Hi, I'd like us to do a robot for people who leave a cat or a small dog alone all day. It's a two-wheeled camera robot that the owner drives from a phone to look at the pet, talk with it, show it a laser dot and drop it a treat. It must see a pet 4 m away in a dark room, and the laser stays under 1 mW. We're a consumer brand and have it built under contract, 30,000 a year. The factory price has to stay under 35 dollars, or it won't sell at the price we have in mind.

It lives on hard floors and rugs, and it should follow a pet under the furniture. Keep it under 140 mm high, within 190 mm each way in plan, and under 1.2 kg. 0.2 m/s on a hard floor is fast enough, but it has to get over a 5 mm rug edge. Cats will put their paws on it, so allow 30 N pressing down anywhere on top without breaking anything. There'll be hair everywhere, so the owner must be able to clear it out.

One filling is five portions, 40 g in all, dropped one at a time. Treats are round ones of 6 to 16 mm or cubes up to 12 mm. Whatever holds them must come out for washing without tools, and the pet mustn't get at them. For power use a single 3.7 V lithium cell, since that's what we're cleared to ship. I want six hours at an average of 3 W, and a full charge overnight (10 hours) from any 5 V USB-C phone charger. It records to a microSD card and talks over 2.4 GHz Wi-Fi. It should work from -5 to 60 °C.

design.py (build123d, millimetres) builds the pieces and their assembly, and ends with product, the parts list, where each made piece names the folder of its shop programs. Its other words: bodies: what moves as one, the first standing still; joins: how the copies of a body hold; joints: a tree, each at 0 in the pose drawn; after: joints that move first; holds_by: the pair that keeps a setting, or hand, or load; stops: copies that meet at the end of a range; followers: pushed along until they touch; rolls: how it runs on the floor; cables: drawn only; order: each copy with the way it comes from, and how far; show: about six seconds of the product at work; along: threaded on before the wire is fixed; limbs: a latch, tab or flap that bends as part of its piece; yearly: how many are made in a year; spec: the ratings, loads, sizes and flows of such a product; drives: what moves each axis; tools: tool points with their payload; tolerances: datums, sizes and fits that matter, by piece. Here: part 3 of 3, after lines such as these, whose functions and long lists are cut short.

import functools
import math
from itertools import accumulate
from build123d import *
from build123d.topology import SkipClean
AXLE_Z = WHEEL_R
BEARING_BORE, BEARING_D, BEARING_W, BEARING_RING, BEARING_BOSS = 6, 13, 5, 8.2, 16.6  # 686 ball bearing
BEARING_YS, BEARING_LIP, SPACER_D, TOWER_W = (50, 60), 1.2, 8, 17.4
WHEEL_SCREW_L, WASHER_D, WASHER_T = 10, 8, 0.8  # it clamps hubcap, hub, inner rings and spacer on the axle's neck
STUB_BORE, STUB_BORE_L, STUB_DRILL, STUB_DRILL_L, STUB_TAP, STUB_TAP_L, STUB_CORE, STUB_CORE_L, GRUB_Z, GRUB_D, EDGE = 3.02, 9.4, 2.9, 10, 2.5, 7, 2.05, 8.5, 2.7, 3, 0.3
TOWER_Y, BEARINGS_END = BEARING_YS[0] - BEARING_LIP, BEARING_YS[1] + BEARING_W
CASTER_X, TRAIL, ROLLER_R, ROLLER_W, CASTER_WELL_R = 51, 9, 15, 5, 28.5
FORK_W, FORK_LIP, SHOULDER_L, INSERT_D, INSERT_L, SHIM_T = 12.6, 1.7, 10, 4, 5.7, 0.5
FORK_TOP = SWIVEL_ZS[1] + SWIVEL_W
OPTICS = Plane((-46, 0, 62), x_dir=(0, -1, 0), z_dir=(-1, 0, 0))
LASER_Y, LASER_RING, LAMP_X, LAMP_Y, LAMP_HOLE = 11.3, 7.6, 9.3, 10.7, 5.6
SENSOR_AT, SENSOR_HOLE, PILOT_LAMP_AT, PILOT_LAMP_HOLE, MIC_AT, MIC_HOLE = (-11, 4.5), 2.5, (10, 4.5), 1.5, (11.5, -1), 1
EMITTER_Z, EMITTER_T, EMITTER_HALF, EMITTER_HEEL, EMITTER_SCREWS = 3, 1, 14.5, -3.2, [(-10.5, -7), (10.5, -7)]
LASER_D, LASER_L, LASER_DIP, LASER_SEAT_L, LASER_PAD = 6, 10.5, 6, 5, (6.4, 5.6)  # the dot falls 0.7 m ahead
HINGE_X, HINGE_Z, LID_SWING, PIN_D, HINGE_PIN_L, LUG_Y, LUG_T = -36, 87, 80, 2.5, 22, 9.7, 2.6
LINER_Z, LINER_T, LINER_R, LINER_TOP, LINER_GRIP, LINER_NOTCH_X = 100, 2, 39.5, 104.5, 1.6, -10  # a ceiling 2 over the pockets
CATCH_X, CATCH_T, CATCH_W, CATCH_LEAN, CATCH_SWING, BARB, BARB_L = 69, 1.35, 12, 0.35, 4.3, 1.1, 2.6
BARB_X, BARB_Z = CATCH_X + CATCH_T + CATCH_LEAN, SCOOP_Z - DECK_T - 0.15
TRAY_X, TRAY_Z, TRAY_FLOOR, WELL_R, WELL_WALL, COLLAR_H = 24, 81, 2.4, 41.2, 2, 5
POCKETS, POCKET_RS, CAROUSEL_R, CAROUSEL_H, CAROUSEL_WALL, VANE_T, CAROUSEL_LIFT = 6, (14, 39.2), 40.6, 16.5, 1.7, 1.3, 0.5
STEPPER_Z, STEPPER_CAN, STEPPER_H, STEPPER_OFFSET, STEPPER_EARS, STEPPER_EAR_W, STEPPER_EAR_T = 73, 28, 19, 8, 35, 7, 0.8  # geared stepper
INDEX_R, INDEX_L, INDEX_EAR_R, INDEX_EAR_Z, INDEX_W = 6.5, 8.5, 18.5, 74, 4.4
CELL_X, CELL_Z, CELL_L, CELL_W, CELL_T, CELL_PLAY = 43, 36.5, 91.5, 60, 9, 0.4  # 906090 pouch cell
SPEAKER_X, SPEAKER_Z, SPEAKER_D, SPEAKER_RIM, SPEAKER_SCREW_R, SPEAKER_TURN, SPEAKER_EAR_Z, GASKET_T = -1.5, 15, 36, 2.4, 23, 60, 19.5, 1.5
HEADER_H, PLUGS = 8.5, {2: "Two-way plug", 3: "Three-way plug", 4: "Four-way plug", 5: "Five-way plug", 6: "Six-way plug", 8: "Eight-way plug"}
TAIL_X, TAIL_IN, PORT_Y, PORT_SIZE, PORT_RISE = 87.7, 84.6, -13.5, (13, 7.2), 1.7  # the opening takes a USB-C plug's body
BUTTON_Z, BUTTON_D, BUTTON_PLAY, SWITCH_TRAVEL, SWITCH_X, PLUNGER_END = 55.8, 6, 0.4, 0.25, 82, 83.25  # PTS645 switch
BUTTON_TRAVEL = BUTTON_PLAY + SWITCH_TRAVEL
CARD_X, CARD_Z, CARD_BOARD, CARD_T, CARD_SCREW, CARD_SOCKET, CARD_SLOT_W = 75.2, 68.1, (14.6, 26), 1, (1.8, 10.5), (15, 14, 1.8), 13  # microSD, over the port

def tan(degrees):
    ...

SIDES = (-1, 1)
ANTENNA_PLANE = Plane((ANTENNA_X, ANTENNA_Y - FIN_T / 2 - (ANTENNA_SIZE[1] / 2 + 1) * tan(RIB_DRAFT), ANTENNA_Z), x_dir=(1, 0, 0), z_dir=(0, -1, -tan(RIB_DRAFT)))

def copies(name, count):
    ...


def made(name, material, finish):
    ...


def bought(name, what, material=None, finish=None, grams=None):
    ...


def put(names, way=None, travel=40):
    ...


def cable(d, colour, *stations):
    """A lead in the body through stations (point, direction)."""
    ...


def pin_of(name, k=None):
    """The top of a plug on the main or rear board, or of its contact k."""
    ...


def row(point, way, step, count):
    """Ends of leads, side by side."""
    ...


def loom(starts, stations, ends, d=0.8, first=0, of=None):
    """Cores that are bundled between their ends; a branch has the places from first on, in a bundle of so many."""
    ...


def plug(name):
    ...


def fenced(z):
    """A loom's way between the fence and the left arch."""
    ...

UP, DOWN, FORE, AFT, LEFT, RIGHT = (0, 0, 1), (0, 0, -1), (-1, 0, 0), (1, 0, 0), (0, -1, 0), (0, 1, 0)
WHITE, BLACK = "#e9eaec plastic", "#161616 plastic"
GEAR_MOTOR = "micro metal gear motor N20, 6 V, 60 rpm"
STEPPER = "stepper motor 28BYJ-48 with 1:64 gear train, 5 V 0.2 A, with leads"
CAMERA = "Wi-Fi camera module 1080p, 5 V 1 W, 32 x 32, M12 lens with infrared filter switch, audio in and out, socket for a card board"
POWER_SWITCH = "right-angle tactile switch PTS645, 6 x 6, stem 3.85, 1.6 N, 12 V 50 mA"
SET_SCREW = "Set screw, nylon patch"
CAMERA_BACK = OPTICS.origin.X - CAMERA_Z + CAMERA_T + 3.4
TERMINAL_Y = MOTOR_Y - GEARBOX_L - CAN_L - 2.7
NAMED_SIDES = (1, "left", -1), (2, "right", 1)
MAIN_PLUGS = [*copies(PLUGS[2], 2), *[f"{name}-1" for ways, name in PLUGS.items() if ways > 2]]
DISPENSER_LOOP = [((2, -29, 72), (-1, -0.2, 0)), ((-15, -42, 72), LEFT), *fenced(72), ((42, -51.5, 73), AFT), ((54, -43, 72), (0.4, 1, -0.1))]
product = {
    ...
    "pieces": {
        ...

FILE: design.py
        **made("Main board", "FR4", "green plastic"), **made("Rear board", "FR4", "green plastic"), **made("Emitter board", "FR4", "black plastic"),
        **bought("Gear motor", GEAR_MOTOR, "steel", "zinc steel", 8.5), **bought("Gear motor shaft", GEAR_MOTOR, "steel", "steel", 1.5),
        **bought("Bearing inner ring", "BEARING 686"), **bought("Bearing outer ring", "BEARING 686"), **bought("Bearing spacer", "round spacer 6.1 x 8 x 5", "steel", "zinc steel", 0.8),
        **bought("Swivel inner ring", "BEARING 684"), **bought("Swivel outer ring", "BEARING 684"), **bought("Swivel washer", "ISO7089 M3"), **bought("Swivel insert", f"INSERT M3x{INSERT_L}"),
        "Swivel screw": {"bought": "shoulder screw 4 x 10, M3, 12.9, with nylon locking patch", "material": "alloy steel 12.9", "finish": "blackened steel", "grams": 2.1,
                         "threads": [{"male": True, "d": 3, "pitch": 0.5, "from": [0, 0, -1.5], "to": [0, 0, -7]}]},
        **bought("Stepper", STEPPER, "zinc steel", "zinc steel", 40.5), **bought("Stepper shaft", STEPPER, "steel", "steel", 2),
        **bought("Index switch", "slotted optical switch, home sensor, 2.4 mm slot, 3.3 V, with ear and leads", "PC", BLACK, 1),
        **bought("Camera board", CAMERA, "glass epoxy board", "#1c2420 plastic", 9), **bought("Camera lens", CAMERA, "PC", BLACK, 8), **bought("Camera glass", CAMERA, "glass", "#6f5bb5 plastic", 0.2),
        **bought("Card board", "push-push microSD socket board with flat cable, sold with the camera module", "glass epoxy board", "#1c2420 plastic", 1.5),
        **bought("Laser", "laser module 650 nm, under 1 mW, 3 V 20 mA, 6 x 10.5", "brass", "black paint", 1.5),
        **bought("Night lamp", "LED lamp 5 x 7, white with yellow phosphor, 3 V 30 mA", "epoxy", "#d6d24a plastic", 0.2),
        **bought("Microphone", "electret microphone 4015 with solder pads, -42 dB", "aluminium", "aluminium", 0.1),
        **bought("Speaker", "flat speaker 36 mm, 8 ohm 0.5 W, steel basket", "zinc steel", "zinc steel", 9),
        **bought("Battery", "lithium polymer pouch cell 906090, 3.7 V, 6 Ah, with protection board and thermistor", "foil pouch, lithium polymer", "silver foil", 115),
        **bought("Antenna", "flexible Wi-Fi antenna 2.4 GHz, 30 x 8, self-adhesive, U.FL lead", "polyimide", BLACK, 0.5),
        **bought("Power switch", POWER_SWITCH, "PA6", BLACK, 0.4), **bought("Power switch plunger", POWER_SWITCH, "PA6", BLACK, 0.1),
        **{name: bought(name, f"JST PH {ways}-way header with keyed plug, 2 A", "PA6", "#efe8d2 plastic", ways / 5)[name] for ways, name in PLUGS.items()},
        **bought("Emitter plug", "JST SH 6-way header with keyed plug, 1 A", "PA6", "#efe8d2 plastic", 0.2),
        **bought("Tilt sensor", "accelerometer and gyroscope LSM6DS3TR-C, 2.5 x 3 x 0.83, 3.3 V", "epoxy", BLACK, 0.02),
        **bought("Hinge pin", f"ISO2338 {PIN_D}x{HINGE_PIN_L}"), **bought("Caster clip", "DIN6799 3.2"),
        "Wheel screw": {"bought": "pan-head screw M2.5 x 10 with captive washer 8 x 0.8 and nylon locking patch", "material": "steel", "finish": "zinc steel", "grams": 0.9,
                        "threads": [{"male": True, "d": STUB_TAP, "pitch": 0.45, "from": [0, 0, -WASHER_T], "to": [0, 0, -WHEEL_SCREW_L]}]},
        **bought(SET_SCREW, "ISO4026 M3x4"), **bought("Stepper screw", "TAPPING 2.9x6.5"),
        **{f"{use} screw": {"bought": "TAPPING 2.9x9.5"} for use in ("Shell", "Clamp", "Bracket", "Well", "Chute")},
        **{f"{use} screw": {"bought": "TAPPING 2.2x6.5"} for use in ("Lid", "Liner", "Camera", "Card", "Emitter", "Index", "Speaker", "Cover", "Board")},
    },
    "bodies": {
        "body": [],
        **{f"{name} wheel": [f"Bearing inner ring-{k + 2}", *[f"{piece}-{k}" for piece in (
            "Wheel disc", "Tyre", "Hubcap", "Hubcap disc", "Wheel screw", "Stub axle", SET_SCREW, "Bearing inner ring", "Bearing spacer", "Gear motor shaft")]] for k, name, _ in NAMED_SIDES},
        "caster": ["Caster fork-1", "Caster pin-1", "Caster clip-1", *copies("Swivel outer ring", 2)],
        **{f"{name} roller": [f"Caster roller-{k}"] for k, name, _ in NAMED_SIDES},
        "carousel": ["Carousel-1", "Drive hub-1", "Stepper shaft-1"],
        "lid": ["Lid-1", "Lid liner-1", "Hinge arm-1", *copies("Lid screw", 2), *copies("Liner screw", 3)],
        "button": ["Button cap-1"],
        "plunger": ["Power switch plunger-1"],
    },
    "joins": [  # "press" on tyres, boot and microphone is stretched rubber, and "glue" on foam, film and antenna their own adhesive backing
        *[[f"{a}-{k}", f"{b}-{k}", how] for k in (1, 2) for a, b, how in (("Tyre", "Wheel disc", "press"), ("Hubcap disc", "Hubcap", "glue"))],
        *[[ring, "Lower shell-1", "press"] for ring in copies("Bearing outer ring", 4)],
        *[[f"Motor pad-{k + more}", f"Gear motor-{k}", "glue"] for k in (1, 2) for more in (0, 2)],
        *[[part, "Caster fork-1", "press"] for part in ("Caster pin-1", *copies("Swivel outer ring", 2))],
        ["Caster clip-1", "Caster pin-1", "snap"], ["Swivel insert-1", "Lower shell-1", "press"],
        ["Face-1", "Upper shell-1", "glue"], ["Lens window-1", "Face-1", "glue"], ["Light seal-1", "Camera lens-1", "glue"], ["Camera glass-1", "Camera lens-1", "glue"],
        ["Laser-1", "Optics bracket-1", "glue"],
        ["Microphone boot-1", "Face-1", "press"], ["Microphone-1", "Microphone boot-1", "press"],
        *[[part, "Emitter board-1", "solder"] for part in (*copies("Night lamp", 2), "Emitter plug-1")],
        *[[header, "Main board-1", "solder"] for header in MAIN_PLUGS], ["Tilt sensor-1", "Main board-1", "solder"],
        ["Five-way plug-2", "Rear board-1", "solder"], ["Power switch-1", "Rear board-1", "solder"], ["Light pipe-1", "Lower shell-1", "glue"],
        ["Left chute half-1", "Right chute half-1", "glue"], ["Drive hub-1", "Stepper shaft-1", "press"], ["Carousel-1", "Drive hub-1", "rests"], ["Antenna-1", "Upper shell-1", "glue"],
        *[[pad, "Battery-1", "glue"] for pad in copies("Battery pad", 2)], ["Speaker gasket-1", "Speaker-1", "glue"],
    ],
    "joints": [
        *[{"name": f"{name} wheel", "type": "hinge", "on": "body", "moves": f"{name} wheel", "at": [0, side * (BEARING_YS[0] + BEARINGS_END) / 2, AXLE_Z], "axis": [0, -1, 0]} for _, name, side in NAMED_SIDES],
        {"name": "caster swivel", "type": "hinge", "on": "body", "moves": "caster", "at": [CASTER_X, 0, (ROLLER_R + FORK_TOP) / 2], "axis": [0, 0, 1]},
        *[{"name": f"{name} roller", "type": "hinge", "on": "caster", "moves": f"{name} roller", "at": [CASTER_X + TRAIL, side * (FORK_W + ROLLER_W) / 2, ROLLER_R], "axis": [0, -1, 0]}
          for _, name, side in NAMED_SIDES],
        {"name": "carousel", "type": "hinge", "on": "body", "moves": "carousel", "at": [TRAY_X, 0, STEPPER_Z], "axis": [0, 0, 1]},
        {"name": "lid", "type": "hinge", "on": "body", "moves": "lid", "at": [HINGE_X, 0, HINGE_Z], "axis": [0, -1, 0], "range": [0, LID_SWING],
         "after": {"catch": CATCH_SWING}, "holds_by": ["Lid liner-1", "Upper shell-1"]},
        {"name": "power button", "type": "slide", "on": "body", "moves": "button", "at": [TAIL_IN, 0, BUTTON_Z], "axis": [-1, 0, 0], "range": [0, BUTTON_TRAVEL]},
        {"name": "switch plunger", "type": "slide", "on": "body", "moves": "plunger", "at": [SWITCH_X, 0, BUTTON_Z], "axis": [-1, 0, 0], "range": [0, SWITCH_TRAVEL]},
    ],
    "limbs": [{"name": "catch", "of": "Lid liner-1", "box": [[CATCH_X - 1, -CATCH_W, BARB_Z - BARB_L - 1], [BARB_X + BARB + 1, CATCH_W, LINER_Z - 1]],
               "at": [CATCH_X + CATCH_T / 2, 0, LINER_Z], "axis": [0, 1, 0], "range": [0, CATCH_SWING]}],
    "followers": [{"joint": "switch plunger", "between": ["Power switch plunger-1", "Button cap-1"], "toward": -1}],
    # The wheel bearings' seats are a transition fit, from 0.02 loose to 0.1 tight; the seat's lip and the axle's collar hold the bearings along the axle.
    "tolerances": {"Lower shell": {"features": [{"at": [0, side * (BEARING_YS[0] + BEARINGS_END) / 2, AXLE_Z], "d": BEARING_D - 0.04, "size": [-0.06, 0.06]} for side in SIDES]}},
    # The catch holds the lid shut; open, it leans past centre on its stop.
    # The switch's own spring returns its plunger; the cap floats in its play, and its stroke ends when the plunger bottoms.
    "stops": [{"joint": "lid", "at": 0, "between": ["Lid-1", "Upper shell-1"]}, {"joint": "lid", "at": LID_SWING, "between": ["Hinge arm-1", "Upper shell-1"]},
              {"joint": "power button", "at": 0, "between": ["Button cap-1", "Lower shell-1"]},
              {"joint": "power button", "at": BUTTON_TRAVEL, "between": ["Button cap-1", "Power switch plunger-1"]},
              {"joint": "switch plunger", "at": SWITCH_TRAVEL, "between": ["Power switch plunger-1", "Power switch-1"]}],
    # The wheel motors run on 5 V: five sixths of their speed and stall torque.
    "drives": [*[{"joint": f"{name} wheel", "by": [f"Gear motor-{k}", f"Gear motor shaft-{k}"], "rated": 0.045, "peak": 0.14, "speed": 300} for k, name, _ in NAMED_SIDES],
               {"joint": "carousel", "by": ["Stepper-1", "Stepper shaft-1"], "rated": 0.034, "peak": 0.034, "speed": 60}],
    "tools": [{"on": "Carousel-1", "at": [TRAY_X, 0, TRAY_Z + 8], "payload_kg": 0.04}],
    "rolls": {"along": [-1, 0, 0], "wheels": [["left wheel", "Tyre-1"], ["right wheel", "Tyre-2"], ["left roller", "Caster roller-1"], ["right roller", "Caster roller-2"]]},
    # Rails. VBUS: USB-C on the rear board, 5 V 0.9 A: 0.8 A to the charger beside it, and the rest through the panel cable and a diode to VSYS.
    # VBAT: the pouch, 3.7 V, through its protection board, the battery cable with its thermistor lead, and a 2 A fuse. A transistor joins it to VSYS only without VBUS, so the charge ends although the controller runs.
    # VSYS: 1.1 A with all loads running. +5V: step-up converter, 0.65 A, and 1.15 A for the second of a stall. +3V3: regulator, 0.1 A: controller.
    # AUX: +5V through a switch and a 0.75 A resetting fuse: camera (0.2 A), stepper (0.2 A), laser and either the lamps or the infrared emitters (0.1 A).
    # Wheel motors (0.33 A stalled each): the dual bridge, a pair each; its shunts limit each to 0.36 A and are read by two analogue inputs, which end a stall after a second.
    # The controller ramps the wheels at 1 m/s2, well under the 3 that lift the caster.
    # Stepper: the Darlington array; index switch: lit by a controller output and read by an input; both in the dispenser cable. The carousel homes before it is filled.
    # Lamps, infrared emitters, laser and light sensor: the array and an analogue input, emitter cable; the pilot lamp is lit while AUX is on. Camera: AUX and a serial line, camera cable; microphone, speaker, antenna and card hang on the camera.
    # Charger plugged in: a controller input; the wheels then stand, and AUX is off. The tail's lamps show full, charging and plugged in.
    # Power button: a controller input, panel cable; held for 3 s, it puts the bridge to sleep and stops the converter and AUX. A lost link stops wheels and laser.
    # Tilt sensor: +3V3 and the controller's serial bus, read every millisecond; the laser goes out once the nose has risen 4 degrees.
    # Thermistor: without VBUS, it is fed by a controller output and read by an analogue input; at the cell's limit the controller shuts down as for the button.
    # The four leads that cross the seam are long enough for the top to lie on its back at the left while they are plugged; their loops lie behind the fence.
    "cables": [
        *[cable(d, colour, ((x, CELL_L / 2, CELL_Z + CELL_T / 2), RIGHT), ((x, 53, 48), UP), ((x, 53, 60), UP), ((x, 45, 68), LEFT), (pin_of("battery", k), DOWN))
          for k, (d, colour) in enumerate(((1.5, "red"), (1, "yellow"), (1.5, "black"))) for x in [pin_of("battery", k)[0]]],
        *[cable(1, colour, ((x, side * TERMINAL_Y, AXLE_Z + 0.9), UP), ((x, side * TERMINAL_Y, 54), UP), ((11 + x / 2, side * (31 - x / 2), 65), (1, side, 0.2)), (pin_of(f"{name} motor", k), DOWN))
          for _, name, side in NAMED_SIDES for k, (x, colour) in enumerate(((4 * side, "red"), (-4 * side, "black")))],
        *loom(row((TRAY_X + STEPPER_OFFSET + 17, 0, STEPPER_Z - 15), AFT, (0, -2, 0), 5), [((56, -10, 65), (0, -1, 0.6)), ((42, -27, 72), FORE), *DISPENSER_LOOP], plug("dispenser"), of=8),
        *loom(row((TRAY_X, 1 - INDEX_R - INDEX_L, INDEX_EAR_Z - 2), DOWN, (1.2, 0, 0), 3), [((22, -21, 66), (-0.5, -1, 0)), *DISPENSER_LOOP], plug("dispenser")[5:], first=5, of=8),
        *loom([(at, UP) for at, _ in plug("rear")], [((63, 17, 70), (-12, 18, 0))], plug("panel"), d=1.3),
        *loom(row((CAMERA_BACK, -12, 68.5), AFT, (0, 0, 1.25), 4), [((-27, -18, 70), LEFT), ((-34, -29, 72), (-0.4, -1, 0)), ((-31, -46, 69), (0.7, -1, 0)), *fenced(67.5),
                                                                   ((50, -50, 68), AFT), ((65, -40, 68), (0, 1, 0.3)), ((54, -35, 75), (-1, -0.3, 0))], plug("camera")),
        *loom(row((-51.5, 0, 47.2), DOWN, LEFT, 6), [((-50, -10, 41), LEFT), ((-40, -22, 45), (1, -0.3, 0.5)), ((-20, -24, 57), (1, -0.5, 0.5)), ((-14, -42, 63.5), (0.1, -1, 0)), *fenced(63.5),
                                                        ((42, -50.5, 63.5), AFT), ((51, -41, 63.5), RIGHT), ((42, -30, 65.5), (-1, 0.3, 0.2))], plug("emitter")),
        *loom(row((SPEAKER_X, -11.3, SPEAKER_Z + 4.3), UP, (2.6, 0, 0), 2), [((-9, -17, 26), (-1, -0.6, 0.8)), ((-13.5, -22, 42), (0, -0.3, 1)), ((-13, -42, 58), (0, -1, 0.2)), *fenced(59.5),
                                                                           ((14, -48, 66), (0, 0.4, 1)), ((24, -46, 76), AFT), ((38, -38, 76), RIGHT), ((22, -33, 76), FORE), ((-14, -27, 67), (-1, 0.4, -0.5))],
              row((CAMERA_BACK, -12, 61), FORE, (0, 0, 1.25), 2), d=1),
        *[cable(0.6, colour, *[(tuple(OPTICS.from_local_coords((s * x, y, z))), way) for x, y, z, way in (
            (0.7, LASER_Y + 1.2, 0.1, AFT), (0.7, LASER_Y + 1.2, -1.5, AFT), (1.8, 15, -4, (0, -s / 2, 1)), (4.3, 17.6, -1.6, (-1, -0.7 * s, 0)),
            (LASER_PAD[0], 14.6, 0.7, DOWN), (LASER_PAD[0], 8, 0.7, DOWN), (*LASER_PAD, EMITTER_Z, FORE))]) for s, colour in ((-1, "red"), (1, "blue"))],
        *[cable(0.8, colour, ((-58, -MIC_AT[0] + 0.9 * s, 61), AFT), ((-52.5, -17 + 0.4 * s, 57 + s / 2), (1, -0.7, -0.8)), ((-44, -19.5, 54 + s / 2), AFT), ((-32, -20, 54 + s / 2), AFT),
                ((-28, -16, 54.5 + s / 2), RIGHT), ((CAMERA_BACK, -12, 55 + s / 2), FORE)) for s, colour in ((-1, "red"), (1, "black"))],
        cable(1.1, "black", (tuple(ANTENNA_PLANE.from_local_coords((-14, 0, 0.75))), FORE), ((-16, 45, 79), (-0.4, -0.4, -1)), ((-19.5, 27, 62), (-0.1, -1, -0.6)), ((CAMERA_BACK - 1.4, 12, 56), FORE)),
        cable(0.3, "white", ((CARD_X - CARD_BOARD[0] / 2, PORT_Y, CARD_Z + CARD_T / 2), FORE), ((61, -2, 72), (-0.3, 1, 0.2)), ((40, 28, 75), (-1, 0.3, 0)), ((0, 30, 74), FORE),
              ((-22, 19, 68), (-1, -0.7, -0.3)), ((CAMERA_BACK - 1.8, 12, 66), FORE)),
    ],
    "order": [  # the leads are plugged before the top goes on, the battery's last; the carousel lifts out through the open lid
        put("Lower shell-1"),
        *[put([f"Bearing outer ring-{k}", f"Bearing inner ring-{k}"], (0, side, 0), 40) for k, _, side in NAMED_SIDES],
        {"group": "caster", "steps": [put("Caster fork-1"), *[put([f"Swivel outer ring-{k}", f"Swivel inner ring-{k}"], way) for k, way in ((1, DOWN), (2, UP))],
                                      put("Caster roller-2", RIGHT), put("Caster pin-1", RIGHT), put("Caster roller-1", LEFT), put("Caster clip-1", FORE)]},
        *[put(name, DOWN) for name in ("Swivel insert-1", "Swivel washer-1", "@caster", "Swivel screw-1")],
        {"group": "speaker", "steps": [put("Speaker-1"), put("Speaker gasket-1", DOWN)]},
        put("@speaker", UP, 100), put("Speaker clamp-1", UP, 100), put(copies("Speaker screw", 2), UP, 100),
        *[step for k, name, side in NAMED_SIDES for step in (
            {"group": f"{name} drive", "steps": [put([f"Gear motor-{k}", f"Gear motor shaft-{k}"]), put(f"Stub axle-{k}", (0, side, 0)), put(f"{SET_SCREW}-{k}", UP),
                                                 put(f"Motor pad-{k}", DOWN), put(f"Motor pad-{k + 2}", UP)]},
            {"put": [f"@{name} drive"], "path": [[0, -24 * side, 0], [0, 0, 70]]},
            put(f"Bearing spacer-{k}", (0, side, 0)), put([f"Bearing outer ring-{k + 2}", f"Bearing inner ring-{k + 2}"], (0, side, 0)))],
        put(copies("Motor clamp", 2), UP, 80), put(copies("Clamp screw", 4), UP, 80),
        {"group": "battery", "steps": [put("Battery-1"), put("Battery pad-1", DOWN), put("Battery pad-2", UP)]},
        *[put(name, UP, 80) for name in ("@battery", "Battery cover-1", copies("Cover screw", 2))],
        *[{"put": [name], "path": [[-8, 0, 0], [0, 0, 60]]} for name in ("Light pipe-1", "Button cap-1")],
        {"group": "rear board", "steps": [put("Rear board-1"), put(["Power switch-1", "Power switch plunger-1"], UP), put("Five-way plug-2", UP)]},
        {"put": ["@rear board"], "path": [[-6, 0, 0], [0, 0, 60]]},
        {"group": "main board", "steps": [put("Main board-1"), put([*MAIN_PLUGS, "Tilt sensor-1"], UP)]},

        put("@main board", UP, 60), put(copies("Board screw", 6), UP, 60),
        {"group": "chute", "steps": [put("Left chute half-1"), put("Right chute half-1", RIGHT)]},
        put("@chute", UP, 100), put(copies("Chute screw", 2), UP, 90),
        {"group": "face", "steps": [put("Face-1"), put("Lens window-1", FORE), put("Microphone boot-1", AFT), put("Microphone-1", AFT)]},
        {"group": "emitters", "steps": [put("Emitter board-1"), put([*copies("Night lamp", 2), "Emitter plug-1"], FORE)]},
        {"group": "optics", "steps": [put("Optics bracket-1"), put("Laser-1", (-1, 0, -tan(LASER_DIP))), put(["Camera board-1", "Camera lens-1", "Camera glass-1"], AFT), put(copies("Camera screw", 4), AFT),
                                      put("@emitters", FORE), put(copies("Emitter screw", 2), FORE), put("Light seal-1", FORE)]},
        {"group": "hinge", "steps": [put("Hinge arm-1"), put("Hinge pin-1", RIGHT)]},
        {"group": "stepper", "steps": [put(["Stepper-1", "Stepper shaft-1"]), put("Drive hub-1", UP)]},
        {"group": "dispenser", "steps": [put("Tray well-1"), *[put(name, DOWN) for name in ("Index switch-1", "Index screw-1", "@stepper", copies("Stepper screw", 2))], put("Carousel-1", UP)]},
        {"group": "top", "steps": [put("Upper shell-1"), put("@face", FORE), {"put": ["Antenna-1"], "path": [[0, -4, 0], [0, 0, -70]]}, put("Lid-1", UP),
                                   *[put(name, DOWN, 90) for name in ("@hinge", copies("Lid screw", 2), "Lid liner-1", copies("Liner screw", 3), "@dispenser", copies("Well screw", 6))],
                                   {"put": ["@optics"], "path": [[9, 0, 0], [0, 0, -70]]},
                                   *[put(name, DOWN, 60) for name in (copies("Bracket screw", 2), "Card board-1", copies("Card screw", 2))]]},
        put("@top", UP, 100), put(copies("Shell screw", 4), DOWN, 90),
        *[step for k, name, side in NAMED_SIDES for step in (
            {"group": f"{name} wheel", "steps": [put(f"Wheel disc-{k}"), put(f"Tyre-{k}", (0, -side, 0))]},
            *[put(part, (0, side, 0)) for part in (f"@{name} wheel", f"Hubcap-{k}", f"Wheel screw-{k}", f"Hubcap disc-{k}")])],
    ],
    "show": [{"move": {"catch": CATCH_SWING}, "seconds": 0.3}, {"move": {"lid": LID_SWING}, "seconds": 1}, {"move": {"carousel": 360 / POCKETS}, "seconds": 1}, {"move": {"lid": 0}, "seconds": 1},
             {"move": {"catch": 0}, "seconds": 0.2}, {"light": True, "move": {"roll": 280}, "seconds": 2}, {"move": {"carousel": 2 * 360 / POCKETS}, "seconds": 1}],
    "spec": {"grams": 1000, "size": [None, 167, 120], "volts": 3.7, "watts": 3, "run_hours": 6, "celsius": [-5, 60]},
}
